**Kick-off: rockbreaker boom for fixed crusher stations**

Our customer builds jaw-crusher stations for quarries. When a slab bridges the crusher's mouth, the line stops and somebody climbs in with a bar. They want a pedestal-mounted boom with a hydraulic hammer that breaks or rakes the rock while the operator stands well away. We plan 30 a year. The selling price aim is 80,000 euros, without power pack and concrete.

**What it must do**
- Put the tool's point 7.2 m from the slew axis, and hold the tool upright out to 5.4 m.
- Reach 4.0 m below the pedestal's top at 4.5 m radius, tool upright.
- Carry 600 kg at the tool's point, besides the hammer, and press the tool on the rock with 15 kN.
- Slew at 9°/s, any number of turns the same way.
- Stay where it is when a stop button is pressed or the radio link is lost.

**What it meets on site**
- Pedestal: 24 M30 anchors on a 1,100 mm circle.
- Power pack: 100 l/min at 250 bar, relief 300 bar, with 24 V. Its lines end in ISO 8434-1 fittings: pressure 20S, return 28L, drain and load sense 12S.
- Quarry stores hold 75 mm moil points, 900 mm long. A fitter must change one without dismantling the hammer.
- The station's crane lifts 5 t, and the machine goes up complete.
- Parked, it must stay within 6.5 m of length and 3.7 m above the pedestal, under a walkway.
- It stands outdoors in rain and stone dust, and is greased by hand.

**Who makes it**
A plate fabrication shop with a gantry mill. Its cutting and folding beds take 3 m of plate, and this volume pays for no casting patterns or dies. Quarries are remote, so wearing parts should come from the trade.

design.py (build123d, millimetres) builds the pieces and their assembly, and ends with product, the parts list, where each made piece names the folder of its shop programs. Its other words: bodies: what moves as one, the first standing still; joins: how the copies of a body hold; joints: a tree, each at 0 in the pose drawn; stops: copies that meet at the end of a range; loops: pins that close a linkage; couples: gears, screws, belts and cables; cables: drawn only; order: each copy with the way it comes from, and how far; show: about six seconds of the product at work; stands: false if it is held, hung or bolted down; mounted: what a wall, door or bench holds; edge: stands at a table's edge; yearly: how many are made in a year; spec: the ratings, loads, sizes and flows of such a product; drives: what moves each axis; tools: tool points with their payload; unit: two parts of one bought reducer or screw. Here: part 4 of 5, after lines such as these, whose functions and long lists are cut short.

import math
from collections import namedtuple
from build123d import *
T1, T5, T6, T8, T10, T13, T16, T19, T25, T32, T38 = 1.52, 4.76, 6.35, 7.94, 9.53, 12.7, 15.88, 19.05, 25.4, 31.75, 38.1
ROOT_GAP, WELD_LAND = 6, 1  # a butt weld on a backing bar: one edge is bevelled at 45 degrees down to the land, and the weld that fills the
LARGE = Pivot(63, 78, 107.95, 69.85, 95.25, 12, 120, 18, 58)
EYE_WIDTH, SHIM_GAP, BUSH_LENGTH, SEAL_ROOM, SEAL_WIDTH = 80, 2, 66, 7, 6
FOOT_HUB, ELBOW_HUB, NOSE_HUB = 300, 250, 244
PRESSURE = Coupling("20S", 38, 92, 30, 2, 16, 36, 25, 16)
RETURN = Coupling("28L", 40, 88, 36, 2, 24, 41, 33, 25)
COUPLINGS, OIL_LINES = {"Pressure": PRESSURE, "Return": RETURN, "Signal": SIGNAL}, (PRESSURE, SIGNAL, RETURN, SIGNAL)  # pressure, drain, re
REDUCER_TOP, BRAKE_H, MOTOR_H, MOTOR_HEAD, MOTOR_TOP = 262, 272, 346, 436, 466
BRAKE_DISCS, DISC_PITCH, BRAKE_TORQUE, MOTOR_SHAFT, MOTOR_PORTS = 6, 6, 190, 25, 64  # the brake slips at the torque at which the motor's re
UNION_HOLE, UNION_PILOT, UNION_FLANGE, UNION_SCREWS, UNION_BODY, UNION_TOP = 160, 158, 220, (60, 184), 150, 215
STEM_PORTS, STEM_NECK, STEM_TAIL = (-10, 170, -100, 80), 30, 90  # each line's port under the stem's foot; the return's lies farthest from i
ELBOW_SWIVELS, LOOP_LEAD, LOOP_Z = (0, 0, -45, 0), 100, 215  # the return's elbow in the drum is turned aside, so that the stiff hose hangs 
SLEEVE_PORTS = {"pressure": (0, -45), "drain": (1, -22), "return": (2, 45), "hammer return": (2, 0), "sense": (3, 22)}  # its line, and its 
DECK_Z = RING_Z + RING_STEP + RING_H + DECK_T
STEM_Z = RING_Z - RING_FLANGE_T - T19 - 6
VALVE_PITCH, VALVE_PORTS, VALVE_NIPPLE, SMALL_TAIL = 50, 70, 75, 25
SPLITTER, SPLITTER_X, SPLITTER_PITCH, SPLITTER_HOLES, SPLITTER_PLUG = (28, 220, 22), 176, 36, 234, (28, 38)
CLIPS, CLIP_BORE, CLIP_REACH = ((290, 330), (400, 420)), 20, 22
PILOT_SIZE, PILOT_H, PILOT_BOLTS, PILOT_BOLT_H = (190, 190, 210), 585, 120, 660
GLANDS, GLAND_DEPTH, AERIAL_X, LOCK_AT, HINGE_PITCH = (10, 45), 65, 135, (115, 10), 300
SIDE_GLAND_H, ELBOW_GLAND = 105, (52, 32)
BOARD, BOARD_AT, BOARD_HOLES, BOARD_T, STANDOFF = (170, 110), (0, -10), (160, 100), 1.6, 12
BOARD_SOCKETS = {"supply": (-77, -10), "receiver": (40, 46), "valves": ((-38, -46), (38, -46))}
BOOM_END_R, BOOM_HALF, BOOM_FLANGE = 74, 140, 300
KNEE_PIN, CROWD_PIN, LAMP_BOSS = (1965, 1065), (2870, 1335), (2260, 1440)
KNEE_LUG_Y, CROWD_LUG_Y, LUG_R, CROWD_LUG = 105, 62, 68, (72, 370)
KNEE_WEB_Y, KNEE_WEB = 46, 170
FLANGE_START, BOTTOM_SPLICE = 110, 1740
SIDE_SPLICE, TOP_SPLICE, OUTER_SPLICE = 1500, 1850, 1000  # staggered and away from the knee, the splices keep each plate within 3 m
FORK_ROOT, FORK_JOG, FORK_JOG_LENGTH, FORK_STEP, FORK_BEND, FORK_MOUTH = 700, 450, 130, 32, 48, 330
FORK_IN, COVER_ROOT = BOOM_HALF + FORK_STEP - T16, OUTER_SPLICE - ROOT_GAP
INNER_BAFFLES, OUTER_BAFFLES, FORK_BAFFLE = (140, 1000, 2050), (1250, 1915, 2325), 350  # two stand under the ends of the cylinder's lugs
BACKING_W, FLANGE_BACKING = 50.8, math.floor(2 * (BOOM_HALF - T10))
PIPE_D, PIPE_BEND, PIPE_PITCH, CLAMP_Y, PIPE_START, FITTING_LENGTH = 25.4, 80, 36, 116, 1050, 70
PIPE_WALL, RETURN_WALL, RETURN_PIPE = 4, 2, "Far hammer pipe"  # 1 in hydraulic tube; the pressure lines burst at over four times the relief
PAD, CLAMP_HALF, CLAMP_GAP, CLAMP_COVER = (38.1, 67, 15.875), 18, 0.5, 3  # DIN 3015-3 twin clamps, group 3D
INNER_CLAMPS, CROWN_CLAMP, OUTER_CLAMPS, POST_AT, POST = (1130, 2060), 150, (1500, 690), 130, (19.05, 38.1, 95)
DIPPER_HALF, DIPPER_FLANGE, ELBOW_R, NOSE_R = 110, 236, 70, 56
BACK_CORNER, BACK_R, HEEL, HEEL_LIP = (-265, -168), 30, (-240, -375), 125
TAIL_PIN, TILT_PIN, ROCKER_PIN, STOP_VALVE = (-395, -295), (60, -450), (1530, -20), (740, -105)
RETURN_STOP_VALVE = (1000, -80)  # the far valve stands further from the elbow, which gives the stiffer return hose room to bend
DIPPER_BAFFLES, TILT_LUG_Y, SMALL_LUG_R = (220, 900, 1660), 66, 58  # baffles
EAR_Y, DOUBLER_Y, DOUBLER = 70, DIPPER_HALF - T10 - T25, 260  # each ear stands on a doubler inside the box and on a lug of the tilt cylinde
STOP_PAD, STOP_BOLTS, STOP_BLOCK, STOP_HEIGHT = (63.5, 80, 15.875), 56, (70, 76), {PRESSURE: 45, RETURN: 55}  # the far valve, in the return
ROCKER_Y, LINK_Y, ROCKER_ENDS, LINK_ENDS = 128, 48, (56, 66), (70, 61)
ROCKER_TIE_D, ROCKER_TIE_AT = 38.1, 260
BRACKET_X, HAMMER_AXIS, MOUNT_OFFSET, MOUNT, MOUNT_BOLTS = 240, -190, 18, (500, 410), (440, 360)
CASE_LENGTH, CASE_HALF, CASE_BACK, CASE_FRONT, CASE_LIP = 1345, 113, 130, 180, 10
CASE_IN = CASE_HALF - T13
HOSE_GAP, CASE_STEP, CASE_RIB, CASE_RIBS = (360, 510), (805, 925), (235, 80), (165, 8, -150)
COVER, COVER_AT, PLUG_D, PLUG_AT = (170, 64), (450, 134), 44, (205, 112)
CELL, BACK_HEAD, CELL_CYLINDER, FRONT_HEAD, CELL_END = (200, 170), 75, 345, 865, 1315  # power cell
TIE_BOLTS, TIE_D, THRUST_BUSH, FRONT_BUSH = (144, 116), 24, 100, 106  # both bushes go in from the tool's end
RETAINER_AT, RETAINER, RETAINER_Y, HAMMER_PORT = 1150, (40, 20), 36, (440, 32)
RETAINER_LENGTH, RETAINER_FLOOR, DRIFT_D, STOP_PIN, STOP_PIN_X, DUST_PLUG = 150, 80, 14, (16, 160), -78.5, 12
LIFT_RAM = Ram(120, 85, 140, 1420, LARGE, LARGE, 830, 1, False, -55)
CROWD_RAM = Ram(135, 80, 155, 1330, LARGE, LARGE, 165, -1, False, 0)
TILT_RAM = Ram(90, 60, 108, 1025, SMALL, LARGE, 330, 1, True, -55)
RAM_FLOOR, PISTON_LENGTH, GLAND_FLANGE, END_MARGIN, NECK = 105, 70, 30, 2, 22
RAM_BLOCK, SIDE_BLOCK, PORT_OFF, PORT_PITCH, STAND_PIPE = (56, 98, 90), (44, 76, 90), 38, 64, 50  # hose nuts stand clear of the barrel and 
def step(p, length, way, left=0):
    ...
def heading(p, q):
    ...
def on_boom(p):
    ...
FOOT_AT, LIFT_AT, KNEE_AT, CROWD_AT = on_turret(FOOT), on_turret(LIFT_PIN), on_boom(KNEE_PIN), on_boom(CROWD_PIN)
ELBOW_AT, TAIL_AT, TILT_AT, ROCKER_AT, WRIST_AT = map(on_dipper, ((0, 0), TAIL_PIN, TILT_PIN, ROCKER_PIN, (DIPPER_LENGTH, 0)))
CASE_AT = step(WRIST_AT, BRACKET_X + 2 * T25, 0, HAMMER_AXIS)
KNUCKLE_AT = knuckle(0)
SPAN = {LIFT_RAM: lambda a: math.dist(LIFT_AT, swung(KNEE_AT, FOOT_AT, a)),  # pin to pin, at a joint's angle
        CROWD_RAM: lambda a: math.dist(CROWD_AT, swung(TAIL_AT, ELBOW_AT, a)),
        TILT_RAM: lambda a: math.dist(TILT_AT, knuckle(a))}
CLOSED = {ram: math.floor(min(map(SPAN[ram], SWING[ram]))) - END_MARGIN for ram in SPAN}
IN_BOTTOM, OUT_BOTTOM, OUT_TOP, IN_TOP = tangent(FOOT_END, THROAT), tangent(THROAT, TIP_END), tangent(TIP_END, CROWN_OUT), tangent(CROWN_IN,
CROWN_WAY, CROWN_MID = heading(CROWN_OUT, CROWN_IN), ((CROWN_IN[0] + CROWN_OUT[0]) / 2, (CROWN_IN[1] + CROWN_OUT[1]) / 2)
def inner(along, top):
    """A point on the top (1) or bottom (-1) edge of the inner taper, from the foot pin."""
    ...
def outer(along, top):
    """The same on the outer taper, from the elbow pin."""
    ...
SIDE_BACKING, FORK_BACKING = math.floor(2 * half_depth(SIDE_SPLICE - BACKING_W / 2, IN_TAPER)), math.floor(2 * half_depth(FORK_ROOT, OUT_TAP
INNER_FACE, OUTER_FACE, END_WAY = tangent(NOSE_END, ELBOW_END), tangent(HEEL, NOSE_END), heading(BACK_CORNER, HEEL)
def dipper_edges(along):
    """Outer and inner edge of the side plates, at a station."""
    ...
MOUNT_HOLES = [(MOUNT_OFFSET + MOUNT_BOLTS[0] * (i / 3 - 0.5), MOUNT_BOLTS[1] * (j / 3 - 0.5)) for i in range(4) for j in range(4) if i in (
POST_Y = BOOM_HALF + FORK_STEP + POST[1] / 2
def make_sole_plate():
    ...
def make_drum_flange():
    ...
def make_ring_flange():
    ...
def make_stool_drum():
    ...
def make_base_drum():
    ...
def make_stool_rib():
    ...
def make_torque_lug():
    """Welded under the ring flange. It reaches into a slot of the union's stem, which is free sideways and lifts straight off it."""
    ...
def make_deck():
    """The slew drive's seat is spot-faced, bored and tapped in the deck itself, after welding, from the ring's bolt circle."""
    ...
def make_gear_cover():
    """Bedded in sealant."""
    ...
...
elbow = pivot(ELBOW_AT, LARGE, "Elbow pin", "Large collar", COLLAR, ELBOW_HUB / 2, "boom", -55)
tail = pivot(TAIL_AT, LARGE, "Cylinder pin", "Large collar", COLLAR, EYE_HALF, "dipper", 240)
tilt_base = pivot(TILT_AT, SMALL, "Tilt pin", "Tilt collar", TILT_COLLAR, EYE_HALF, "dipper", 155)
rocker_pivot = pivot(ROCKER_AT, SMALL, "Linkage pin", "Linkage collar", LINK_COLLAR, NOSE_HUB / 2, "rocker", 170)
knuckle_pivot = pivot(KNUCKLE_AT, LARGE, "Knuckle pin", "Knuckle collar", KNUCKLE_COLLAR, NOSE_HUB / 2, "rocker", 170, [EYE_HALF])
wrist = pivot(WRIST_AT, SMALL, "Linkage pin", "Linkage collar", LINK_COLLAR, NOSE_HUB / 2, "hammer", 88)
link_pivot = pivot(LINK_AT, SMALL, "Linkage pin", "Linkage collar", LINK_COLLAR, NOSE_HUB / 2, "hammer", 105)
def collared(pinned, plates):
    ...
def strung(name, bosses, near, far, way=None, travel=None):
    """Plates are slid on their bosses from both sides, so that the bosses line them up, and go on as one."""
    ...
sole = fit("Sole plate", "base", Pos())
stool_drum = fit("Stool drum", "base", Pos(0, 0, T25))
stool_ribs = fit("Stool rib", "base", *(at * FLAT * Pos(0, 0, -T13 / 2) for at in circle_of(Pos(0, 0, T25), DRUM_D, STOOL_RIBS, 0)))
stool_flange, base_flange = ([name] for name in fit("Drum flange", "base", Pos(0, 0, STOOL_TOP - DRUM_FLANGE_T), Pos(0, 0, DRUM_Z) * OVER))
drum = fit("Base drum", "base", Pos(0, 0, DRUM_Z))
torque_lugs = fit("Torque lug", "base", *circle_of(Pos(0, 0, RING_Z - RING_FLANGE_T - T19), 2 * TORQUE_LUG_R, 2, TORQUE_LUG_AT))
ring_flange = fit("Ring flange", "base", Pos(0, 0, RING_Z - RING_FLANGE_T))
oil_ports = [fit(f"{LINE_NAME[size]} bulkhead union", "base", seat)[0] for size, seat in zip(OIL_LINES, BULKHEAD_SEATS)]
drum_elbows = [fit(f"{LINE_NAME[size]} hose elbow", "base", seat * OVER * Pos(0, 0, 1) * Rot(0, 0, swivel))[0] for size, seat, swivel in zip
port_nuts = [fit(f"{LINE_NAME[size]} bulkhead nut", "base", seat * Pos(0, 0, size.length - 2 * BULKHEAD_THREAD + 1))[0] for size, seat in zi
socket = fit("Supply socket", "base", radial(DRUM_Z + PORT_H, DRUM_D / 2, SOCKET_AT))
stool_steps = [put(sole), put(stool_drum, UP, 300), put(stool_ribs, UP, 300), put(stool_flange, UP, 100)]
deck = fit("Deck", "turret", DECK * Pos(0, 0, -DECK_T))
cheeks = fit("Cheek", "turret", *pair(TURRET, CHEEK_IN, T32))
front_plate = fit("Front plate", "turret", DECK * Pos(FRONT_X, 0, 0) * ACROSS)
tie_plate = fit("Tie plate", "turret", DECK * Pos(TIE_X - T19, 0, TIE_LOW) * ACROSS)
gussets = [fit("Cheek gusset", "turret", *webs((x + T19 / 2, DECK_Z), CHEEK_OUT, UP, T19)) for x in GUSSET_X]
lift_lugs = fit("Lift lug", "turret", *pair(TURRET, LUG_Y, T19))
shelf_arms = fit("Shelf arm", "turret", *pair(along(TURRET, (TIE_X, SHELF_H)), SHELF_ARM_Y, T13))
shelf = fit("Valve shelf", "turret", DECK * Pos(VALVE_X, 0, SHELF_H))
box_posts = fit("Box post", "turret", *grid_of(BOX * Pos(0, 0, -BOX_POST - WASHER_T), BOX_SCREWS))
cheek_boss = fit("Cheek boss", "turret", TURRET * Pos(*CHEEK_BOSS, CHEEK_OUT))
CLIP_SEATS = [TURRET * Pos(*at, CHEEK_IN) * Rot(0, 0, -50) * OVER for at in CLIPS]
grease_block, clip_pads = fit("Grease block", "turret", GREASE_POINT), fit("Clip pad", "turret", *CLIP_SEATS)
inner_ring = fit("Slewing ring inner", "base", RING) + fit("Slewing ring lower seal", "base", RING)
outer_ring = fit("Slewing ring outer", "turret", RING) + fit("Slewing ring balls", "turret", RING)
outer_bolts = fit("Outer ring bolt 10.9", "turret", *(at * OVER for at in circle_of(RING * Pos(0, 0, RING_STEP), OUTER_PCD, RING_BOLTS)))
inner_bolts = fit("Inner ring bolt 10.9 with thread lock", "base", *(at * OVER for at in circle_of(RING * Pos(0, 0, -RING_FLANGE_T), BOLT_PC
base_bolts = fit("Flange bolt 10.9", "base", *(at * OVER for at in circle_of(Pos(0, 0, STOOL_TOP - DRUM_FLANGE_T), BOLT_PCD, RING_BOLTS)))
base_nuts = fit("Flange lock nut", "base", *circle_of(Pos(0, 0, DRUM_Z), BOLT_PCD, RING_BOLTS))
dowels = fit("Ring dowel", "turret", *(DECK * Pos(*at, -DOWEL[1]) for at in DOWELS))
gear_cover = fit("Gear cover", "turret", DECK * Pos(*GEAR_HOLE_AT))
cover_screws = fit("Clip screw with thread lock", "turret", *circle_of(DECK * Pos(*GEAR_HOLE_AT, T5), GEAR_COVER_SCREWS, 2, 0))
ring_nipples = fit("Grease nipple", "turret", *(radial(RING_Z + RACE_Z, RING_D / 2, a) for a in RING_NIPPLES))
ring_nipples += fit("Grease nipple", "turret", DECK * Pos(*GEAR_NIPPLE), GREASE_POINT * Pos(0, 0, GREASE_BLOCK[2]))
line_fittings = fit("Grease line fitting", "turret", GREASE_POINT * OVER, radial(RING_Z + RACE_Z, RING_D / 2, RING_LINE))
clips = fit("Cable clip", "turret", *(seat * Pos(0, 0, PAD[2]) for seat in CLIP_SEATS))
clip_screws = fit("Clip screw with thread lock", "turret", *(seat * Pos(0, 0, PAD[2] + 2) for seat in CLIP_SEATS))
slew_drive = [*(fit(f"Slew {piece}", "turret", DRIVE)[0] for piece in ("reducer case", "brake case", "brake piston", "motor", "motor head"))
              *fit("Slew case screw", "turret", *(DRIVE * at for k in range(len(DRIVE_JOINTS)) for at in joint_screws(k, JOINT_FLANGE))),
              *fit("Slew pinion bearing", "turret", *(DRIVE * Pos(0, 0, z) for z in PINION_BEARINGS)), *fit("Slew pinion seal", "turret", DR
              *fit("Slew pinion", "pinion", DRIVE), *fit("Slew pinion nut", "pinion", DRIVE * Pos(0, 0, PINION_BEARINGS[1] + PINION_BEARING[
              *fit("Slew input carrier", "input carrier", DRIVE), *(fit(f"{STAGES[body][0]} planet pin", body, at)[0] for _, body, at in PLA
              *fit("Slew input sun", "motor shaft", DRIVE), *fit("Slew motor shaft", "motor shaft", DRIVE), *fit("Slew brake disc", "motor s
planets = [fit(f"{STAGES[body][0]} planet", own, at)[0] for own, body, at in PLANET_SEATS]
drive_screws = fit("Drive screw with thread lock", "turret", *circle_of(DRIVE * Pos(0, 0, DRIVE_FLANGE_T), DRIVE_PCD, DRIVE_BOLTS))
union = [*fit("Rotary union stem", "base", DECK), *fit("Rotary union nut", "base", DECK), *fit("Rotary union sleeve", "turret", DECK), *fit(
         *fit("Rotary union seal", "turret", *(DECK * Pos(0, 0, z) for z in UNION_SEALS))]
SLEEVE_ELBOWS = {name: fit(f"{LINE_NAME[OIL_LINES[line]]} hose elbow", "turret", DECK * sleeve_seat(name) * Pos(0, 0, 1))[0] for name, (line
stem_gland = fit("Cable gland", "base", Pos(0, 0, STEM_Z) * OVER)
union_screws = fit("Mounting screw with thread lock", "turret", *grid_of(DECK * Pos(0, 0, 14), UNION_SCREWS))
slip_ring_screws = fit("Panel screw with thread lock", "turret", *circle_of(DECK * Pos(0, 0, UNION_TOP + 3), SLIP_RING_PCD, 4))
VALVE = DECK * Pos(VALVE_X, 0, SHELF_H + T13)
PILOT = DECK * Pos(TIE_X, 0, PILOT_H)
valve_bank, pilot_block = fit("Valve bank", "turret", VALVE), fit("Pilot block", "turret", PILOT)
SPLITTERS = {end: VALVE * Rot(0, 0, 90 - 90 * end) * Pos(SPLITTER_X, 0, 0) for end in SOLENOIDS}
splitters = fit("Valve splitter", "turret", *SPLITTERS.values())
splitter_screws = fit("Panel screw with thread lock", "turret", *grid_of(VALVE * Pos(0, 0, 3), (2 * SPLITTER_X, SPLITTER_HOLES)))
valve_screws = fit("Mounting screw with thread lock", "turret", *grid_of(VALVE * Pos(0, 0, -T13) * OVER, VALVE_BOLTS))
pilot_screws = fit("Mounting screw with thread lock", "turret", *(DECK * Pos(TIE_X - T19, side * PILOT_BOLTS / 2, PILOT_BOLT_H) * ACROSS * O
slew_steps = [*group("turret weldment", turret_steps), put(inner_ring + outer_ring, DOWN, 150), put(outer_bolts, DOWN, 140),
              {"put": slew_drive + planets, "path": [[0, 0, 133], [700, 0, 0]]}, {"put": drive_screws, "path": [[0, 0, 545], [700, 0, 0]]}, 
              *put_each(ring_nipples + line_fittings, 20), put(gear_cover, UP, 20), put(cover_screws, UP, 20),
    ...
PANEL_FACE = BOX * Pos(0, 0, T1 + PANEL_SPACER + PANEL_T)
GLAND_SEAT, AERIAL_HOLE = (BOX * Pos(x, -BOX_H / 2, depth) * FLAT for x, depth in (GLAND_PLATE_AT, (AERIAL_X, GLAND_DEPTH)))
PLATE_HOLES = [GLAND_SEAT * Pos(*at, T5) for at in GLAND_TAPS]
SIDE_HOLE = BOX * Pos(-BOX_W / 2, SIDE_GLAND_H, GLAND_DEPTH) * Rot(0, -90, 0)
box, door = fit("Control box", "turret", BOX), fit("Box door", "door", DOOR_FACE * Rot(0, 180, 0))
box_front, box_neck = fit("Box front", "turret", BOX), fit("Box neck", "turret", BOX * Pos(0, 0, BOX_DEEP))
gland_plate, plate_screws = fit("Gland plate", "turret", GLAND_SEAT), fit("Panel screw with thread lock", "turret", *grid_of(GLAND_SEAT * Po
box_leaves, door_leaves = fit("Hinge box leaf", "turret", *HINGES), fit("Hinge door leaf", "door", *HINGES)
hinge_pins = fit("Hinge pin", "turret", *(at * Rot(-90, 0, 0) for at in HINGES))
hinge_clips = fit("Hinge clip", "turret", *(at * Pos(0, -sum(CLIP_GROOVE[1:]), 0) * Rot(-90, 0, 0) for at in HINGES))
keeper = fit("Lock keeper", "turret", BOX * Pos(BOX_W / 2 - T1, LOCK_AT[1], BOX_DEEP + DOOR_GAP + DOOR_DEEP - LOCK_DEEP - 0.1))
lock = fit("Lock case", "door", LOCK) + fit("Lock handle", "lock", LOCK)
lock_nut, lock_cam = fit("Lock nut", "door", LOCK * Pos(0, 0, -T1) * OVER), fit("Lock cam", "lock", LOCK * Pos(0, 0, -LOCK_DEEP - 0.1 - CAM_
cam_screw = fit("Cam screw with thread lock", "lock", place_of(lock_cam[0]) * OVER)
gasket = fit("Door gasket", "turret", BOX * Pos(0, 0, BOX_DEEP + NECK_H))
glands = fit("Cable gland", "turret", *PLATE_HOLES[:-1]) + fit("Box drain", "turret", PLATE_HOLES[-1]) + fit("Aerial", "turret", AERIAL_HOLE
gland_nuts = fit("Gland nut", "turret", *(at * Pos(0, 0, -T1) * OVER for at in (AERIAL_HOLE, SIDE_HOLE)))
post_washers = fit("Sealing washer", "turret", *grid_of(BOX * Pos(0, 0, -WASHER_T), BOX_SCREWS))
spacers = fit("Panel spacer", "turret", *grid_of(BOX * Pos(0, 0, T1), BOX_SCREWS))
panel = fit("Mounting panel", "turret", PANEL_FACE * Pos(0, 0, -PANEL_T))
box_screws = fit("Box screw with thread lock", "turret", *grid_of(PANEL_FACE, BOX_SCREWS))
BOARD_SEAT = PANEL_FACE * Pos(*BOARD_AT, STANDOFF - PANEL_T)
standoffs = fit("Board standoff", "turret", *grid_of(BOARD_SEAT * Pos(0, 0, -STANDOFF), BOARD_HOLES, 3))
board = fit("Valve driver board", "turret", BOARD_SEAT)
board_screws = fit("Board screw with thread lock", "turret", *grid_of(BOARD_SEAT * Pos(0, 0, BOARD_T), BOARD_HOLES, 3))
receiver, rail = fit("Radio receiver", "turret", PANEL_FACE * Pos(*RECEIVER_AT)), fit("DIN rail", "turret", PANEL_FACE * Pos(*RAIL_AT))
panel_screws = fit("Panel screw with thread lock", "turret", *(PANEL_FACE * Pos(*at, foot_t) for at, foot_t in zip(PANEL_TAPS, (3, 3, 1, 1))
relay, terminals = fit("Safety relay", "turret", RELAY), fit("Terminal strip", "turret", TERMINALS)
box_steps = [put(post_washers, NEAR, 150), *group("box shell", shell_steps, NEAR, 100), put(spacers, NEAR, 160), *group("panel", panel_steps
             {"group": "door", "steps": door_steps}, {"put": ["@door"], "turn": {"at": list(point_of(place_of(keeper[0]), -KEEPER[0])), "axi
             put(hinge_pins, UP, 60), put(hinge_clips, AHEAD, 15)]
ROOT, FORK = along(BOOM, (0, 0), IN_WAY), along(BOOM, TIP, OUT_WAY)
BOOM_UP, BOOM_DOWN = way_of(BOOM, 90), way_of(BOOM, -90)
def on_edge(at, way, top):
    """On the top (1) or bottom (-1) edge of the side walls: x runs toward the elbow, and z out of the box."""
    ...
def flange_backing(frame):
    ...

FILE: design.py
INNER_WAYS, OUTER_WAYS = {1: IN_TOP[2] + 180, -1: IN_BOTTOM[2]}, {1: OUT_TOP[2] + 180, -1: OUT_BOTTOM[2]}
inner_top, inner_bottom = (fit(name, "boom", on_edge(inner(FLANGE_START, top), INNER_WAYS[top], top)) for name, top in (("Boom inner top", 1), ("Boom inner bottom", -1)))
outer_top, outer_bottom = fit("Boom outer top", "boom", BOOM), fit("Boom outer bottom", "boom", BOOM)
top_cover, bottom_cover = (fit("Fork cover", "boom", on_edge(outer(COVER_ROOT, top), OUTER_WAYS[top], top)) for top in (1, -1))
inner_sides, outer_sides = fit("Boom inner side", "boom", *facing_out(ROOT, BOOM_HALF - T10)), fit("Boom outer side", "boom", *pair(BOOM, BOOM_HALF - T10, T10))
forks = fit("Fork plate", "boom", FORK * OVER, FORK)
top_backings, bottom_backings = (fit("Flange backing", "boom", flange_backing(on_edge(inner(splice - ROOT_GAP / 2, top), INNER_WAYS[top], top)),
                                     flange_backing(on_edge(outer(OUTER_SPLICE - ROOT_GAP / 2, top), OUTER_WAYS[top], top))) for top, splice in ((1, TOP_SPLICE), (-1, BOTTOM_SPLICE)))
side_backings, fork_backings = (fit(name, "boom", *pair(along(frame, (at, -length / 2), 90), BOOM_HALF - T10 - T6, T6))
                                for name, frame, at, length in (("Side backing", ROOT, SIDE_SPLICE, SIDE_BACKING), ("Fork backing", FORK, FORK_ROOT + BACKING_W / 2, FORK_BACKING)))
foot_doublers, fork_doublers = fit("Foot doubler", "boom", *pair(ROOT, BOOM_HALF - T10 - T19, T19)), fit("Fork doubler", "boom", *pair(FORK, FORK_IN - T25, T25))
inner_baffles = [fit(f"Boom baffle {letter}", "boom", ROOT * Pos(at, 0) * ACROSS)[0] for letter, at in zip("ABC", INNER_BAFFLES)]
outer_baffles = [fit(f"Boom baffle {letter}", "boom", FORK * Pos(at, 0) * ACROSS)[0] for letter, at in zip("FED", OUTER_BAFFLES)]
fork_baffle = fit("Fork baffle", "boom", FORK * Pos(FORK_BAFFLE, 0) * ACROSS)
foot_hub = fit("Foot hub", "boom", foot.frame * Pos(0, 0, -FOOT_HUB / 2))
knee_lugs = fit("Knee lug", "boom", *pair(BOOM, KNEE_LUG_Y, T19))
knee_webs = fit("Knee web", "boom", *pair(BOOM, KNEE_WEB_Y, T19))

crowd_lugs = fit("Dipper cylinder lug", "boom", *pair(along(BOOM, seat_of(CROWD_PIN, OUT_TOP, T13)[0], OUT_TOP[2] + 180), CROWD_LUG_Y, T19))
lamp_bosses = fit("Lamp boss", "boom", *both_ends(side_frame(on_boom(LAMP_BOSS)), BOOM_HALF))
TOP_SEATS = [*((plate, step(IN_TOP[1], -at, IN_TOP[2]), IN_TOP[2], (-1, 0, 1)) for plate, at in zip((inner_top, outer_top), INNER_CLAMPS)), (outer_top, step(CROWN_MID, -CROWN_CLAMP, CROWN_WAY), CROWN_WAY, (-1, 0, 1)),
             *((plate, step(OUT_TOP[0], at, OUT_TOP[2]), OUT_TOP[2], (-1, 1)) for plate, at in zip((outer_top, top_cover), OUTER_CLAMPS))]
pads, clamp_seats = [], []
for plate, at, way, lanes in TOP_SEATS:
    seats = [along(BOOM, at, way) * FLAT * Pos(0, lane * CLAMP_Y, T13) for lane in lanes]
    pads.append(fit("Clamp pad", "boom", *seats))
    clamp_seats.append([seat * Pos(0, 0, PAD[2]) for seat in seats])
    join(pads[-1], plate)
clamp_seats.append([along(BOOM, step(OUT_TOP[0], POST_AT, OUT_TOP[2]), OUT_TOP[2]) * FLAT * Pos(0, side * POST_Y, T13 + PAD[2]) for side in (-1, 1)])
posts = fit("Clamp post", "boom", *(seat * Pos(0, 0, -POST[2]) for seat in clamp_seats[-1]))
join(inner_sides + foot_doublers, inner_bottom + inner_top + foot_hub)
join(outer_sides, inner_bottom + outer_bottom + bottom_cover + inner_top + outer_top + top_cover)
join(forks + fork_doublers + fork_baffle, top_cover + bottom_cover)
join(outer_top, top_backings + inner_baffles[2:] + outer_baffles + crowd_lugs)
join(outer_bottom, bottom_backings + knee_webs + knee_lugs)
join_each(top_backings + bottom_backings, inner_top + top_cover + inner_bottom + bottom_cover)
join(inner_top, inner_baffles[:2])
join(inner_baffles[:1], inner_bottom + foot_doublers)
join(inner_baffles[1:2], inner_sides)
join(inner_baffles[2:] + outer_baffles, outer_sides)
join(fork_baffle, fork_doublers)
join_each(side_backings + foot_doublers, inner_sides * 2)
join_each(side_backings + fork_backings + lamp_bosses, outer_sides * 3)
join_each(fork_backings + fork_doublers + posts, forks * 3)
join_each((knee.collars + elbow.collars) * 2, knee_webs + fork_doublers + knee_lugs + forks)
# It is built on its back, so that the baffles are welded to the top before the bottom shuts the box; the two end baffles are sealed all round from outside.
boom_steps = [put(outer_top), put(top_backings, BOOM_DOWN, 50), put(inner_top, way_of(ROOT, 90), 100), put(top_cover, way_of(FORK, -90), 100), *put_pair(outer_sides, 200),
              put(side_backings, way_of(ROOT, -90), 450), put(fork_backings, way_of(FORK, 90), 300),
              *strung("boom foot", foot_hub, *zip(foot_doublers, inner_sides), way_of(ROOT, -90), 450),
              *strung("near prong", elbow.collars[:1], [fork_doublers[0], forks[0]], [], NEAR, 200), *strung("far prong", elbow.collars[1:], [], [fork_doublers[1], forks[1]], FAR, 200),
              put(inner_baffles, way_of(ROOT, -90), 600), put(outer_baffles + fork_baffle, way_of(FORK, 90), 600),
              *group("boom lid", [put(outer_bottom), put(bottom_backings, BOOM_UP, 50)], BOOM_DOWN, 300), put(inner_bottom, way_of(ROOT, -90), 100), put(bottom_cover, way_of(FORK, 90), 100),
              *strung("near knee", knee.collars[:1], [knee_webs[0], knee_lugs[0]], [], BOOM_DOWN, 300), *strung("far knee", knee.collars[1:], [], [knee_webs[1], knee_lugs[1]], BOOM_DOWN, 300),
              put(crowd_lugs, way_of(FORK, -90), 200), *put_pair(lamp_bosses, 50), *put_pair(posts, 50),
              *(put(row, axis_of(place_of(row[0])), 50) for row in pads), *collared(crowd_base, crowd_lugs)]
lower_halves = [fit("Clamp half", "boom", *row) for row in clamp_seats]
upper_halves = [fit("Clamp half", "boom", *(seat * Pos(0, 0, 2 * (CLAMP_HALF + CLAMP_GAP)) * OVER for seat in row)) for row in clamp_seats]
clamp_covers = [fit("Clamp cover", "boom", *(seat * Pos(0, 0, 2 * (CLAMP_HALF + CLAMP_GAP)) for seat in row)) for row in clamp_seats]
clamp_screws = [fit("Clamp screw with thread lock", "boom", *(place_of(cover) * Pos(0, 0, CLAMP_COVER) for cover in row)) for row in clamp_covers]
PIPE_ENDS = {name: [BOOM * Plane(end, x_dir=(0, 0, 1), z_dir=Vector(end) - Vector(before)).location * Rot(0, 0, 30) for end, before in (run[:2], run[:-3:-1])] for name, run in PIPES.items()}
pipes = [fit(name, "boom", BOOM)[0] for name in PIPES]
unions = [fit("Return pipe union" if name == RETURN_PIPE else "Pipe union", "boom", *ends) for name, ends in PIPE_ENDS.items()]
for pipe, ends in zip(pipes, unions):
    join(ends, [pipe])  # TIG socket welds, made on the bench before the pipe is flushed and painted
row_way = lambda row: axis_of(place_of(row[0]))
line_steps = [*(put(row, row_way(row), 40) for row in lower_halves),
              *({"group": name, "steps": [put([pipe]), *put_each(ends, 30)]} for name, pipe, ends in zip(PIPES, pipes, unions)),
              *({"put": ["@" + name], "path": [[0, 0, 19], [0, side * 260, 0]]} for name, side in zip(PIPES, (-1, -1, 1, 1))), *(put(["@" + name], UP, 300) for name in list(PIPES)[4:]),
              *(put(row, row_way(screws), 40) for row, screws in zip(upper_halves, clamp_screws)), *(put(row, row_way(row), 60) for row in clamp_covers + clamp_screws)]

# ---------------------------------------------------------------- dipper
OUTWARD, OFF_LIP = way_of(DIPPER, -90), way_of(DIPPER, -60)
outer_plate = fit("Dipper outer plate", "dipper", along(DIPPER, HEEL, OUTER_FACE[2]) * FLAT)
dipper_sides = fit("Dipper side", "dipper", *pair(DIPPER, DIPPER_HALF - T10, T10))
wrapper = fit("Dipper wrapper", "dipper", DIPPER)
dipper_baffles = [fit(f"Dipper baffle {letter}", "dipper", DIPPER * Pos(at, sum(dipper_edges(at + T8)) / 2) * ACROSS)[0] for letter, at in zip("ABC", DIPPER_BAFFLES)]
elbow_hub = fit("Elbow hub", "dipper", elbow.frame * Pos(0, 0, -ELBOW_HUB / 2))
nose_hubs = fit("Linkage hub", "dipper", *(pinned.frame * Pos(0, 0, -NOSE_HUB / 2) for pinned in (rocker_pivot, wrist)))
ears = fit("Tail ear", "dipper", *pair(DIPPER, EAR_Y, T19))
doublers = fit("Tail doubler", "dipper", *pair(DIPPER, DOUBLER_Y, T25))
nose_doublers, nose_cap = fit("Nose doubler", "dipper", *pair(DIPPER, DIPPER_HALF - T10 - T19, T19)), fit("Nose cap", "dipper", DIPPER)
tilt_lugs = fit("Tilt cylinder lug", "dipper", *pair(DIPPER, TILT_LUG_Y, T19))
STOP_SEATS = [both_ends(along(DIPPER, at, 8), DIPPER_HALF)[k] for k, at in enumerate((STOP_VALVE, RETURN_STOP_VALVE))]
stop_pads = fit("Stop valve pad", "dipper", *STOP_SEATS)
HAMMER_LINES = (("Stop valve", PRESSURE), ("Return stop valve", RETURN))  # near and far
stop_valves = [fit(name, "dipper", seat * Pos(0, 0, STOP_PAD[2]))[0] for (name, _), seat in zip(HAMMER_LINES, STOP_SEATS)]
stop_screws = [screw for (name, size), seat in zip(HAMMER_LINES, STOP_SEATS)
               for screw in fit(f"{name} screw with thread lock", "dipper", *(seat * Pos(0, side * STOP_BOLTS / 2, STOP_PAD[2] + STOP_HEIGHT[size]) for side in (-1, 1)))]
join(outer_plate + wrapper + nose_cap + dipper_baffles[:2] + elbow_hub + nose_hubs, dipper_sides)
join(ears + doublers + nose_doublers + tilt_lugs + outer_plate + nose_cap + dipper_baffles, wrapper)
join(dipper_baffles[2:] + nose_hubs, nose_doublers)
join(elbow_hub, doublers)
join_each(doublers + nose_doublers, dipper_sides * 2)
join(tilt_lugs + nose_cap, outer_plate)
join_each(stop_pads, dipper_sides)
dipper_steps = [put(wrapper), *strung("dipper walls", elbow_hub + nose_hubs, *zip(doublers, nose_doublers, dipper_sides), OFF_LIP, 700), put(dipper_baffles, OUTWARD, 500),
                put(outer_plate, OFF_LIP, 200), put(nose_cap, way_of(DIPPER, 4), 100), put(ears, way_of(DIPPER, END_WAY - 90), 200), put(tilt_lugs, OFF_LIP, 200),
                *put_pair(stop_pads, 30), *collared(tail, ears), *collared(tilt_base, tilt_lugs),
                *bushed(elbow, "dipper", elbow_hub, ELBOW_HUB / 2), *bushed(rocker_pivot, "dipper", nose_hubs[:1], NOSE_HUB / 2), *bushed(wrist, "dipper", nose_hubs[1:], NOSE_HUB / 2),
                *put_pair(stop_valves, 60), *put_pair(stop_screws, 80)]

# ---------------------------------------------------------------- rocker, link and bracket
rockers = fit("Rocker", "rocker", *pair(ROCKER, ROCKER_Y, T19))
rocker_tie = fit("Rocker tie", "rocker", ROCKER * Pos(ROCKER_TIE_AT, 0))
join(rocker_tie, rockers)
rocker_steps = [put(rockers[1:]), put(rocker_tie, NEAR, 50), put(rockers[:1], NEAR, 50), *collared(rocker_pivot, rockers), *collared(knuckle_pivot, rockers)]
link_plates = fit("Link plate", "link", *pair(LINK, LINK_Y, T19))
link_web = fit("Link web", "link", LINK * Pos(100, T13 / 2) * FLAT)
link_eyes = fit("Link eye", "link", *both_ends(side_frame(KNUCKLE_AT, -90), EYE_HALF + SHIM_GAP))
link_nipples = fit("Grease nipple", "link", *(place_of(eye_name) * radial(EYE_HALF, LARGE.hub / 2, 0) for eye_name in link_eyes))
link_hub = fit("Link hub", "link", link_pivot.frame * Pos(0, 0, -NOSE_HUB / 2))
join(link_web + link_hub, link_plates)
join_each(link_eyes, link_plates)
link_steps = [put(link_plates[1:]), put(link_web + link_hub, NEAR, 100), put(link_plates[:1], NEAR, 100), *put_pair(link_eyes, 90), *bushed(link_pivot, "link", link_hub, NOSE_HUB / 2),
              *(move for eye_name, side in zip(link_eyes, (1, -1)) for move in bushed(knuckle_pivot, "link", [eye_name], middle=side * (EYE_WIDTH + SHIM_GAP))), *put_each(link_nipples, 20)]
bracket_plate = fit("Bracket plate", "hammer", POWER_CELL * Pos(0, 0, -2 * T25))
bracket_sides = fit("Bracket side", "hammer", *pair(BRACKET, ROCKER_Y, T19))
bracket_ribs = [fit("Bracket rib", "hammer", *webs(step(WRIST_AT, BRACKET_X, 0, height), ROCKER_Y + T19, AHEAD, T13)) for height in (-20, -345)]
join(bracket_sides + bracket_ribs[0] + bracket_ribs[1], bracket_plate)
join_each(bracket_ribs[0] + bracket_ribs[1], bracket_sides * 2)
bracket_steps = [put(bracket_plate), put(bracket_sides, AHEAD, 100), put(bracket_ribs[0] + bracket_ribs[1], AHEAD, 330), *collared(wrist, bracket_sides), *collared(link_pivot, bracket_sides)]

# ---------------------------------------------------------------- hammer
case_flange = fit("Case flange", "hammer", POWER_CELL * Pos(0, 0, -T25))
case_sides = fit("Case side", "hammer", *pair(CASE, CASE_IN, T13))
case_walls = [*fit("Case back", "hammer", CASE * Pos(0, -CASE_BACK) * FLAT), *fit("Case hood", "hammer", CASE * Pos(0, CASE_FRONT + T13) * FLAT), *fit("Case front", "hammer", CASE)]
nose_plate = fit("Nose plate", "hammer", POWER_CELL * Pos(0, 0, CASE_LENGTH))
case_ribs = [name for height in CASE_RIBS for name in fit("Case rib", "hammer", *webs((CASE_AT[0], CASE_AT[1] + height), CASE_HALF, REAR, T13))]
join(case_walls + case_flange + nose_plate, case_sides)
join(case_walls[:2] + case_ribs, case_flange)
join(case_walls[::2], nose_plate)
join_each(case_ribs, case_sides * len(CASE_RIBS))
case_steps = [put(case_flange), put(case_sides, REAR, 100), put(case_walls[:1], DOWN, 150), put(case_walls[1:], UP, 200), put(nose_plate, REAR, 100), *put_pair(case_ribs[::2] + case_ribs[1::2], 100)]
HAMMER_VALVE = POWER_CELL * Pos(CELL[0] / 2, 0, HAMMER_PORT[0])
SPOOL = HAMMER_VALVE * Pos(VALVE_CASE[0] / 2, 0, 0)
ACCUMULATOR = POWER_CELL * Pos(CELL[0] / 2, 0, ACCUMULATOR_AT) * ACROSS
HAMMER_PORTS = [HAMMER_VALVE * Pos(VALVE_CASE[0], side * HAMMER_PORT[1], 0) * ACROSS for side in (1, -1)]
RETAINER_SEATS = [POWER_CELL * Plane((RETAINER_FLOOR, side * RETAINER_Y, RETAINER_AT), x_dir=(0, 0, 1), z_dir=(-1, 0, 0)).location for side in (-1, 1)]
power_cell = [*(fit(piece, "hammer", POWER_CELL)[0] for piece in ("Hammer back head", "Hammer cylinder", "Hammer front head", "Hammer thrust bush", "Hammer front bush")),
              *(fit(piece, "hammer", POWER_CELL)[0] for piece in ("Hammer seal holder", "Hammer gas O-ring", "Hammer oil O-ring")),
              *fit("Hammer tie bolt", "hammer", *grid_of(POWER_CELL, TIE_BOLTS)), *fit("Hammer valve case", "hammer", HAMMER_VALVE), *fit("Hammer valve spool", "spool", SPOOL),
              *fit("Hammer valve cap", "hammer", SPOOL * Pos(0, 0, VALVE_END)), *fit("Hammer charging valve", "hammer", POWER_CELL * GAS_VALVE),
              *fit("Hammer valve screw", "hammer", *grid_of(HAMMER_VALVE * VALVE_SEAT * Pos(0, 0, VALVE_CASE[0] - 13), VALVE_SCREWS)),
              *fit("Hammer gas seal", "hammer", *(POWER_CELL * Pos(0, 0, z) for z in GAS_SEALS)), *fit("Hammer oil seal", "hammer", *(POWER_CELL * Pos(0, 0, z) for z in OIL_SEALS)),
              *fit("Hammer accumulator", "hammer", ACCUMULATOR), *fit("Hammer diaphragm", "hammer", ACCUMULATOR), *fit("Hammer accumulator cover", "hammer", ACCUMULATOR),
              *fit("Hammer cover screw", "hammer", *circle_of(ACCUMULATOR * Pos(0, 0, DIAPHRAGM_AT + JOINT_FLANGE), *COVER_SCREWS, 0)), *fit("Hammer piston", "striker", POWER_CELL)]
tool = fit("Moil point", "tool", POWER_CELL)
retainers = fit("Tool retainer", "hammer", *RETAINER_SEATS)
stop_pin = fit("Retainer stop pin", "hammer", POWER_CELL * Pos(STOP_PIN_X, 0, RETAINER_AT) * FLAT)
retainer_plugs = fit("Retainer plug", "hammer", *(seat * Pos(0, 0, RETAINER_FLOOR + CELL[0] / 2 - DUST_PLUG) for seat in RETAINER_SEATS))
tool_nipple = fit("Grease nipple", "hammer", POWER_CELL * TOOL_NIPPLE)
adapters = fit("Hammer adapter", "hammer", HAMMER_PORTS[0]) + fit("Hammer return adapter", "hammer", HAMMER_PORTS[1])
covers = fit("Valve cover", "hammer", *both_ends(along(CASE, COVER_AT), CASE_HALF)) + fit("Gas valve cover", "hammer", *both_ends(along(CASE, PLUG_AT), CASE_HALF))
covers += fit("Stop pin cover", "hammer", *both_ends(along(CASE, (RETAINER_AT, STOP_PIN_X)), CASE_HALF))
MOUNT_SEATS = [POWER_CELL * Pos(x, y) * Rot(0, 0, math.copysign(90, y) if abs(y) > CASE_HALF else 180 * (x < 0)) for x, y in MOUNT_HOLES]
mount_bolts = fit("Flange bolt 10.9", "hammer", *(seat * Pos(0, 0, -2 * T25) * OVER for seat in MOUNT_SEATS))
mount_nuts = fit("Flange lock nut", "hammer", *MOUNT_SEATS)
join([*stop_pin, *retainer_plugs, "Hammer thrust bush-1", "Hammer front bush-1"], ["Hammer front head-1"], "press")  # the maker of the cell also pins its two bushes
join_each(covers, case_sides * 3, "snap")
hammer_steps = [*group("case weldment", case_steps), put(fit("Bottom buffer", "hammer", POWER_CELL), AHEAD, 1400), put(power_cell, AHEAD, 1450), put(fit("Top buffer", "hammer", POWER_CELL), AHEAD, 200),
                put(adapters + tool_nipple, UP, 80), put(tool, REAR, 400), put(retainers, DOWN, 300), put(stop_pin, NEAR, 220), put(retainer_plugs, DOWN, 150), *put_each(covers, 20),
                *group("bracket weldment", bracket_steps, AHEAD, 100), *put_round(mount_bolts, 92), *put_round(mount_nuts, 42)]

# ---------------------------------------------------------------- cylinders
RAMS = {"Lift": (LIFT_RAM, lift_base, knee, LIFT_AT, KNEE_AT), "Dipper": (CROWD_RAM, crowd_base, tail, CROWD_AT, TAIL_AT), "Tilt": (TILT_RAM, tilt_base, knuckle_pivot, TILT_AT, KNUCKLE_AT)}
RAM_FRAMES, ram_steps = {}, {}
for name, (ram, base_pivot, rod_pivot, a, b) in RAMS.items():
    way, barrel_body, rod_body = heading(a, b), f"{name.lower()} barrel", f"{name.lower()} rod"
    frame = RAM_FRAMES[name] = Plane((a[0], 0, a[1]), x_dir=way_of(TURRET, way + 90 * ram.side), z_dir=way_of(TURRET, way)).location
    piston = frame * Pos(0, 0, SPAN[ram](0) - CLOSED[ram] + RAM_FLOOR)
    barrel, rod = fit(f"{name} cylinder barrel", barrel_body, frame), fit(f"{name} cylinder rod", rod_body, frame * Pos(0, 0, SPAN[ram](0)))
    inside = [*fit(f"{name} cylinder gland", barrel_body, frame), *fit(f"{name} cylinder rod seal", barrel_body, *(frame * Pos(0, 0, ram.length - back) for back in (10, 40))),
              *fit(f"{name} cylinder piston", rod_body, piston), *fit(f"{name} cylinder piston seal", rod_body, piston * Pos(0, 0, 30)),
              *fit(f"{name} cylinder wear ring", rod_body, *(piston * Pos(0, 0, z) for z in (10, 50)))]
    join(inside[1:2], inside[:1], "press")
    ram_steps[name] = [put(barrel + rod + inside), *bushed(base_pivot, barrel_body, barrel), *bushed(rod_pivot, rod_body, rod)]

view_way = lambda angle: way_of(TURRET, angle)
ORDER = [*group("stool", stool_steps), *group("slewing unit", slew_steps, UP, 200), *put_round(base_bolts, 92), *put_round(base_nuts, 40),
         *group("boom", [*boom_steps, *bushed(foot, "boom", foot_hub, FOOT_HUB / 2), *line_steps], view_way(120), 500), *foot.steps(view_way(60)), *box_steps,
         *group("lift cylinder", ram_steps["Lift"], view_way(212), 400), *lift_base.steps(view_way(200)), *knee.steps(view_way(220)),
         *group("dipper", dipper_steps, view_way(230), 400), *elbow.steps(view_way(170)),
         *group("dipper cylinder", ram_steps["Dipper"], view_way(122), 300), *crowd_base.steps(view_way(50)), *tail.steps(view_way(122)),
         *group("rocker", rocker_steps, view_way(245), 300), *rocker_pivot.steps(view_way(53)),
         *group("hammer", hammer_steps, view_way(0), 130), *wrist.steps(view_way(100)),
         *group("link", link_steps, DOWN, 130), *link_pivot.steps(view_way(250)),
         *group("tilt cylinder", ram_steps["Tilt"], view_way(215), 300), *tilt_base.steps(view_way(230)), *knuckle_pivot.steps(view_way(230))]

# ================================================================ hoses and wiring
Mouth = namedtuple("Mouth", "body frame length")  # a fitting, along its own z


def run(d, finish, *stops):
    """A hose or cable from mouth to mouth; a stop is a Mouth, or a body and its points."""
    points = []
    for k, stop in enumerate(stops):
        if isinstance(stop, Mouth):
            points.append((stop.body, point_of(stop.frame, z=stop.length), axis_of(stop.frame, z=-1 if k else 1)))
        else:
            points += [(stop[0], at, None) for at in stop[1:]]
    through = []
    for k, (body, at, way) in enumerate(points):
        before, after = (Vector(at) - Vector(points[max(k - 1, 0)][1]), Vector(points[min(k + 1, len(points) - 1)][1]) - Vector(at))
        way = way or sum((v.normalized() for v in (before, after) if v.length), Vector()).normalized()
        through.append([body, [round(v, 1) for v in at], [round(v, 3) for v in way]])
    return {"d": d, "finish": finish, "through": through}


def valve_port(section, port):
    return Mouth("turret", VALVE * work_port(section, port), VALVE_NIPPLE)


def elbow_end(body, copy, size):
    return Mouth(body, place_of(copy) * elbow_mouth(size)[0], 0)


def sleeve_port(name):
    if name in SLEEVE_ELBOWS:
        return elbow_end("turret", SLEEVE_ELBOWS[name], OIL_LINES[SLEEVE_PORTS[name][0]])
    return small_port(DECK * sleeve_seat(name))


def small_port(frame):
    return Mouth("turret", frame, SMALL_TAIL)


def pipe_end(name, end):
    return Mouth("boom", PIPE_ENDS[name][end], FITTING_LENGTH)


def ram_end(name, side):
    """The near (-1) or far (1) port of a cylinder."""
    ram = RAMS[name][0]
    return Mouth(f"{name.lower()} barrel", RAM_FRAMES[name] * ram_port(ram, -side * ram.side).location, 40)


def arch(mouth, crest, land, y):
    """Over the top from the valve bank, and down between the cheeks, behind the raised boom."""
    return ("turret", ((point_of(mouth.frame)[0] + land) / 2 + 15, *crest), (land + 12, y, 1700), (land, y, 1350))


# Oil, 100 l/min from the power pack: pressure, drain, return and load sense pass the base's four unions and the rotary union.
#   Pressure, return and load sense end at the valve bank. Its sections feed slew motor, lift, dipper and tilt cylinder, and the hammer through its near stop valve.
#   The hammer's return by-passes the bank: DN25 through the far stop valve and pipe, and down behind the boom's foot to a port of its own on the rotary union.
#   The bank feeds the pilot block, which gives it pilot oil back. Motor and pilot block drain through the rotary union.
#   A shuttle valve between the slew motor's two lines frees the brake: it sets whenever the slew spool is centred, and holds while the hammer works.
#   The hoses are compact ones to ISO 18752, 350 bar, and the returns to EN 857; DN16 bends to a radius of 100, and DN25 to 150.
#   Each hose is crimped to a swivel nut; a straight one is drawn as part of the port that it screws on
BLACK, WRAPPED = "black rubber", "#c9c4b8 rubber"
CRESTS = {-1: ((-90, 1820), (-60, 1810), (-90, 1860), (0, 2130), (-20, 2190), (10, 2180)),  # y and z at which the hoses of each section pass over one another
          1: ((-140, 1920), (-40, 2000), (-100, 1940), (20, 2210), (110, 2180))}
ELBOW_LOOPS = {-1: (("boom", (-4540, -175, 1490)), ("dipper", (-4420, -165, 1362), (-4210, -165, 1378), (-4020, -160, 1450), (-3920, -158, 1348), (-3942, -152, 1218), (-3929, -150, 1137))),
               1: (("boom", (-4520, 170, 1350)), ("dipper", (-3980, 155, 1180)))}  # the hammer's hoses; the stiffer return takes a wider sweep
WRIST_SWEEPS = {-1: ((-3530, -150, 975), (-3410, -155, 910), (-3350, -165, 690)), 1: ()}  # from the stop valves down to the rockers; the return falls in one sweep
CABLES = []
for (side, sign), port in zip((("Near", -1), ("Far", 1)), (-1, 1)):
    hammer_hose = HAMMER_LINES[sign > 0][1]
    for job, section in (("dipper", 3), ("tilt", 4), ("hammer", 5))[:2 + (hammer_hose is PRESSURE)]:
        start, end = valve_port(section, port), pipe_end(f"{side} {job} pipe", 0)
        (x, y0, _), y1 = point_of(start.frame), point_of(end.frame)[1]
        CABLES.append(run(25, BLACK, start, ("turret", (x - 10, y0, 1950), (450, *CRESTS[port][section])), ("boom", (-190, y1, 1900)), end))
    CABLES.append(run(22, BLACK, pipe_end(f"{side} dipper pipe", 1), ("boom", (-2480, sign * 25, 3235 - 25 * (1 + sign)), (-2720, sign * 20, 3075 - 15 * (1 + sign))), ram_end("Dipper", sign)))
    CABLES.append(run(25, WRAPPED if sign < 0 else BLACK, pipe_end(f"{side} tilt pipe", 1), ("boom", (-4545, sign * 212, 1500)),
                      ("dipper", (-4440, sign * 210, 1388), (-4265, sign * 205, 1380), (-4165, sign * 207, 1230)), ram_end("Tilt", sign)))
    valve = place_of(stop_valves[sign > 0]) * Pos(0, 0, STOP_HEIGHT[hammer_hose] / 2)
    inlet, outlet = (Mouth("dipper", valve * Rot(0, 90 * way, 0), STOP_BLOCK[0] / 2 + 55) for way in (-1, 1))
    CABLES.append(run(hammer_hose.hose, WRAPPED if sign < 0 else BLACK, pipe_end(f"{side} hammer pipe", 1), *ELBOW_LOOPS[sign], inlet))
    CABLES.append(run(hammer_hose.hose, "#8a8c88 rubber" if sign < 0 else BLACK, outlet, ("dipper", *WRIST_SWEEPS[sign], (-3230, sign * 200, 480), (-3020, sign * 205, 460)),
                      ("hammer", (-2850, sign * 195, 590), (-2620, sign * 90, 725), (-2330, sign * 45, 770)), Mouth("hammer", HAMMER_PORTS[sign > 0], 85)))
    start = valve_port(2, port)
    CABLES.append(run(22, BLACK, start, arch(start, CRESTS[port][2], 275, sign * 135), ("turret", (75, sign * 135, 1020), (-200, sign * 80, 810), (-390, sign * 20, 765), (-560, sign * 20, 770)),
                      ("lift barrel", point_of(RAM_FRAMES["Lift"], 115, -sign * 22, 80), point_of(RAM_FRAMES["Lift"], 112, -sign * PORT_PITCH / 2, 420)), ram_end("Lift", sign)))
    start = valve_port(1, port)
    CABLES.append(run(19, BLACK, start, arch(start, CRESTS[port][1], 320, sign * 43), Mouth("turret", DRIVE * Pos(0, sign * MOTOR_PORTS / 2, MOTOR_TOP), 30)))
    start = valve_port(0, port)
    CABLES.append(run((PRESSURE, RETURN)[sign > 0].hose, BLACK, start, arch(start, CRESTS[port][0], 265, sign * 85), sleeve_port(("pressure", "return")[sign > 0])))
CABLES.append(run(RETURN.hose, BLACK, pipe_end(RETURN_PIPE, 0), ("boom", (-220, 85, 1845), (30, 45, 1735)), ("turret", (200, 0, 1330)), sleeve_port("hammer return")))
for k, (size, elbow_name) in enumerate(zip(OIL_LINES, drum_elbows)):
    start, end = Mouth("base", DECK * stem_port(k), STEM_TAIL), elbow_end("base", elbow_name, size)
    a, b = point_of(start.frame)[:2], point_of(end.frame, z=LOOP_LEAD)[:2]
    middle, way = ((a[0] + b[0]) / 2, (a[1] + b[1]) / 2), heading(a, b)
    reach = math.dist(a, b) / 2
    CABLES.append(run(size.hose, BLACK, start, ("base", *((*step(middle, reach * math.cos(math.radians(t)), way), LOOP_Z - reach * math.sin(math.radians(t))) for t in range(180, -1, -30))), end))

CABLES += [
    run(12, BLACK, small_port(VALVE * BANK_PORTS["sense"]), ("turret", (640, 235, 1470), (600, 195, 1290), (470, 135, 1190), (280, 140, 1100), (185, 65, 975)), sleeve_port("sense")),
    run(12, BLACK, small_port(VALVE * BANK_PORTS["feed"]), ("turret", (690, -240, 1480), (720, -200, 1310), (715, -50, 1290), (670, 15, 1380)), small_port(PILOT * PILOT_PORTS["feed"])),
    run(12, BLACK, small_port(VALVE * BANK_PORTS["pilot"]), ("turret", (635, -235, 1480), (680, -205, 1290), (690, -90, 1265), (665, -30, 1365)), small_port(PILOT * PILOT_PORTS["pilot"])),
    run(12, BLACK, small_port(DRIVE * SHUTTLE_PORT), ("turret", point_of(DRIVE, 160, -35, (BRAKE_H + MOTOR_TOP) / 2 + 12)), small_port(DRIVE * BRAKE_PORT)),
    run(12, BLACK, small_port(PILOT * PILOT_PORTS["motor"]), ("turret", (510, 20, 1165)), small_port(DRIVE * MOTOR_DRAIN)),
    run(12, BLACK, small_port(PILOT * PILOT_PORTS["drain"]), ("turret", (440, -50, 1190), (340, -100, 1120), (215, -70, 1030), (180, -62, 925)), sleeve_port("drain")),
    run(12, BLACK, small_port(place_of(line_fittings[0])), ("turret", (545, -187, 825), (665, -215, 770), (665, -235, 665)), small_port(place_of(line_fittings[1])))]  # grease for the ring

# Supply: 24 V 6 A and the cabinet's stop loop, from the power pack through the supply socket and the slip ring's four tracks. The driver board splits it:
#   +24 V logic, fused at 1 A: radio receiver and the board's 5 V regulator.
#   +24 V coils, 3 A at most, fused at 5 A: through the safety relay's two contacts in series. The stop buttons on the transmitter and on the cabinet,
#   or a lost radio link, drop the relay: the spools centre, so the slew brake sets, and the dump valve opens.
# Driver board outputs, 0.5 A each, switched on the high side and proof against shorts; each valve's coils return through a shunt, by which their current is regulated.
#   1, 2 slew; 3, 4 boom; 5 hammer; 6, 7 dipper; 8, 9 tilt; 10 dump valve. The terminals sort them into two cables, for the front and the rear splitter.
#   Each coil has its own lead from a splitter to its DIN 43650 plug. There is no mains on the boom.
# The receiver talks to the board over CAN. The axes have no encoders: the operator steers by eye.
GREY = "#55585c plastic"
on_panel = lambda x, y, z: point_of(PANEL_FACE, x, y, z)
box_entry = lambda k: ("turret", on_panel(GLANDS[k], -170, 30), point_of(PLATE_HOLES[k], z=-20), point_of(PLATE_HOLES[k], z=30))
board_socket = lambda at: Mouth("turret", BOARD_SEAT * Pos(*at, BOARD_T), 4)
clipped = lambda x: ("turret", *(point_of(seat, CLIP_REACH + x, 0, PAD[2] + CLIP_BORE / 2 + 2.5) for seat in CLIP_SEATS))
coil_plug = lambda end, section: Mouth("turret", VALVE * solenoid_plug(end, section) * Pos(0, 0, 20) * Rot(0, 90 * end, 0), 24)
splitter_plug = lambda end, k: Mouth("turret", SPLITTERS[end] * Pos(0, end * (k - 2.5) * SPLITTER_PITCH, SPLITTER_PLUG[1]) * ACROSS, SPLITTER_PLUG[0])
lead = lambda a, b: run(5, BLACK, a, ("turret", tuple((Vector(point_of(a.frame, z=a.length + 75)) + Vector(point_of(b.frame, z=b.length + 30))) / 2)), b)
side_entry = lambda down, out: point_of(SIDE_HOLE, 0, -down, out)
CABLES += [
    run(9, GREY, Mouth("base", place_of(socket[0]) * OVER, 14), ("base", (-215, 180, 400), (-190, 150, 200), (-110, 85, 110), (-35, 20, 220), (0, 0, STEM_Z - 110), (0, 0, STEM_Z - 40), (0, 0, STEM_Z + 30), (0, 0, DECK_Z + UNION_TOP + 65))),
    run(9, BLACK, ("turret", on_panel(-37, -135, 40), on_panel(-40, -205, 45), on_panel(-135, -195, 55), on_panel(-150, 40, 55), side_entry(0, -10), side_entry(0, ELBOW_GLAND[0] - 16), side_entry(16, ELBOW_GLAND[0]),
                   side_entry(50, ELBOW_GLAND[0]), (-228, -354, 1080), (-195, -335, 905), (-115, -240, 850), (-80, -150, 885), (-58, -100, 970)), Mouth("turret", radial(DECK_Z + UNION_TOP + 55, 40, -120), 0)),
    run(9, BLACK, box_entry(0), ("turret", (-5, -315, 845), (20, -230, 830), (90, -150, 870), (230, -142, 985)), clipped(4.7), ("turret", (500, -150, 1150), (590, -170, 1040), (680, -200, 1160), (850, -200, 1440), (900, -125, 1525)),
        splitter_plug(1, 0)),
    run(9, BLACK, box_entry(1), ("turret", (30, -315, 855), (55, -230, 845), (110, -152, 895), (225, -150, 995)), clipped(-4.7), ("turret", (395, -125, 1260), (375, -95, 1470)), splitter_plug(-1, 0)),
    *(lead(coil_plug(end, section), splitter_plug(end, section)) for end, sections in SOLENOIDS.items() for section in sections),
    run(5, BLACK, splitter_plug(1, 5), ("turret", (895, 88, 1480), (790, 70, 1380)), Mouth("turret", PILOT * Pos(PILOT_SIZE[0], 55, 35) * ACROSS, 0)),  # dump valve
    run(5, GREY, ("turret", on_panel(-20, -110, 28), on_panel(-21, -79, 32), on_panel(-41, -69, 43), on_panel(-66, -90, 50))),  # terminals to the safety relay
    run(5, GREY, ("turret", on_panel(-85, -90, 40), on_panel(-90, -65, 52), on_panel(-82, -35, 52)), board_socket(BOARD_SOCKETS["supply"])),
    *(run(7, GREY, ("turret", on_panel(at[0] + 25, -122, 33), on_panel(at[0] + 12, -86, 44)), board_socket(at)) for at in BOARD_SOCKETS["valves"]),
    run(5, GREY, ("turret", on_panel(40, 85, 42), on_panel(40, 60, 42)), board_socket(BOARD_SOCKETS["receiver"])),  # CAN and the receiver's supply
    run(5, GREY, ("turret", on_panel(-75, 135, 25), on_panel(-125, 90, 30), on_panel(-135, -90, 40), on_panel(-98, -130, 40))),  # the receiver's stop contacts to the relay
    run(3, BLACK, ("turret", on_panel(75, 110, 30), on_panel(120, 70, 35), on_panel(AERIAL_X, -150, 45)), Mouth("turret", AERIAL_HOLE * OVER, 8))]  # aerial lead

if __name__ == "__main__":
    def copies(piece, name):
        return [place * piece for place in PLACES[name]]

    assembly = Compound(children=[
        *copies(make_sole_plate(), "Sole plate"),  # Sole plate
        *copies(make_stool_drum(), "Stool drum"),  # Stool drum
        *copies(make_stool_rib(), "Stool rib"),  # Stool rib
        *copies(make_drum_flange(), "Drum flange"),  # Drum flange
        *copies(make_base_drum(), "Base drum"),  # Base drum
        *copies(make_torque_lug(), "Torque lug"),  # Torque lug
        *copies(make_ring_flange(), "Ring flange"),  # Ring flange
        *copies(make_deck(), "Deck"),  # Deck
        *copies(make_gear_cover(), "Gear cover"),  # Gear cover
        *copies(make_cheek(), "Cheek"),  # Cheek
        *copies(make_front_plate(), "Front plate"),  # Front plate
        *copies(make_tie_plate(), "Tie plate"),  # Tie plate
        *copies(make_cheek_gusset(), "Cheek gusset"),  # Cheek gusset
        *copies(make_lift_lug(), "Lift lug"),  # Lift lug
        *copies(make_shelf_arm(), "Shelf arm"),  # Shelf arm
        *copies(make_valve_shelf(), "Valve shelf"),  # Valve shelf
        *copies(make_box_post(), "Box post"),  # Box post
        *copies(make_control_box(), "Control box"),  # Control box
        *copies(make_box_front(), "Box front"),  # Box front
        *copies(make_box_neck(), "Box neck"),  # Box neck
        *copies(make_gland_plate(), "Gland plate"),  # Gland plate
        *copies(make_box_door(), "Box door"),  # Box door
        *copies(make_lock_keeper(), "Lock keeper"),  # Lock keeper
        *copies(make_mounting_panel(), "Mounting panel"),  # Mounting panel
        *copies(make_boom_inner_bottom(), "Boom inner bottom"),  # Boom inner bottom
        *copies(make_boom_outer_bottom(), "Boom outer bottom"),  # Boom outer bottom
        *copies(make_boom_inner_side(), "Boom inner side"),  # Boom inner side
        *copies(make_boom_outer_side(), "Boom outer side"),  # Boom outer side
        *copies(make_boom_inner_top(), "Boom inner top"),  # Boom inner top
        *copies(make_boom_outer_top(), "Boom outer top"),  # Boom outer top
        *copies(make_flange_backing(), "Flange backing"),  # Flange backing
        *copies(make_side_backing(), "Side backing"),  # Side backing
        *copies(make_fork_backing(), "Fork backing"),  # Fork backing
        *copies(make_foot_doubler(), "Foot doubler"),  # Foot doubler
        *copies(make_fork_doubler(), "Fork doubler"),  # Fork doubler
        *copies(make_fork_baffle(), "Fork baffle"),  # Fork baffle
        *copies(make_fork_plate(), "Fork plate"),  # Fork plate
        *copies(make_fork_cover(), "Fork cover"),  # Fork cover
        *copies(make_knee_lug(), "Knee lug"),  # Knee lug
        *copies(make_lamp_boss(), "Lamp boss"),  # Lamp boss
        *copies(make_lamp_boss(), "Cheek boss"),  # Cheek boss
        *copies(make_clamp_pad(), "Clamp pad"),  # Clamp pad
        *copies(make_clamp_post(), "Clamp post"),  # Clamp post
        *copies(make_dipper_outer_plate(), "Dipper outer plate"),  # Dipper outer plate
        *copies(make_dipper_side(), "Dipper side"),  # Dipper side
        *copies(make_dipper_wrapper(), "Dipper wrapper"),  # Dipper wrapper
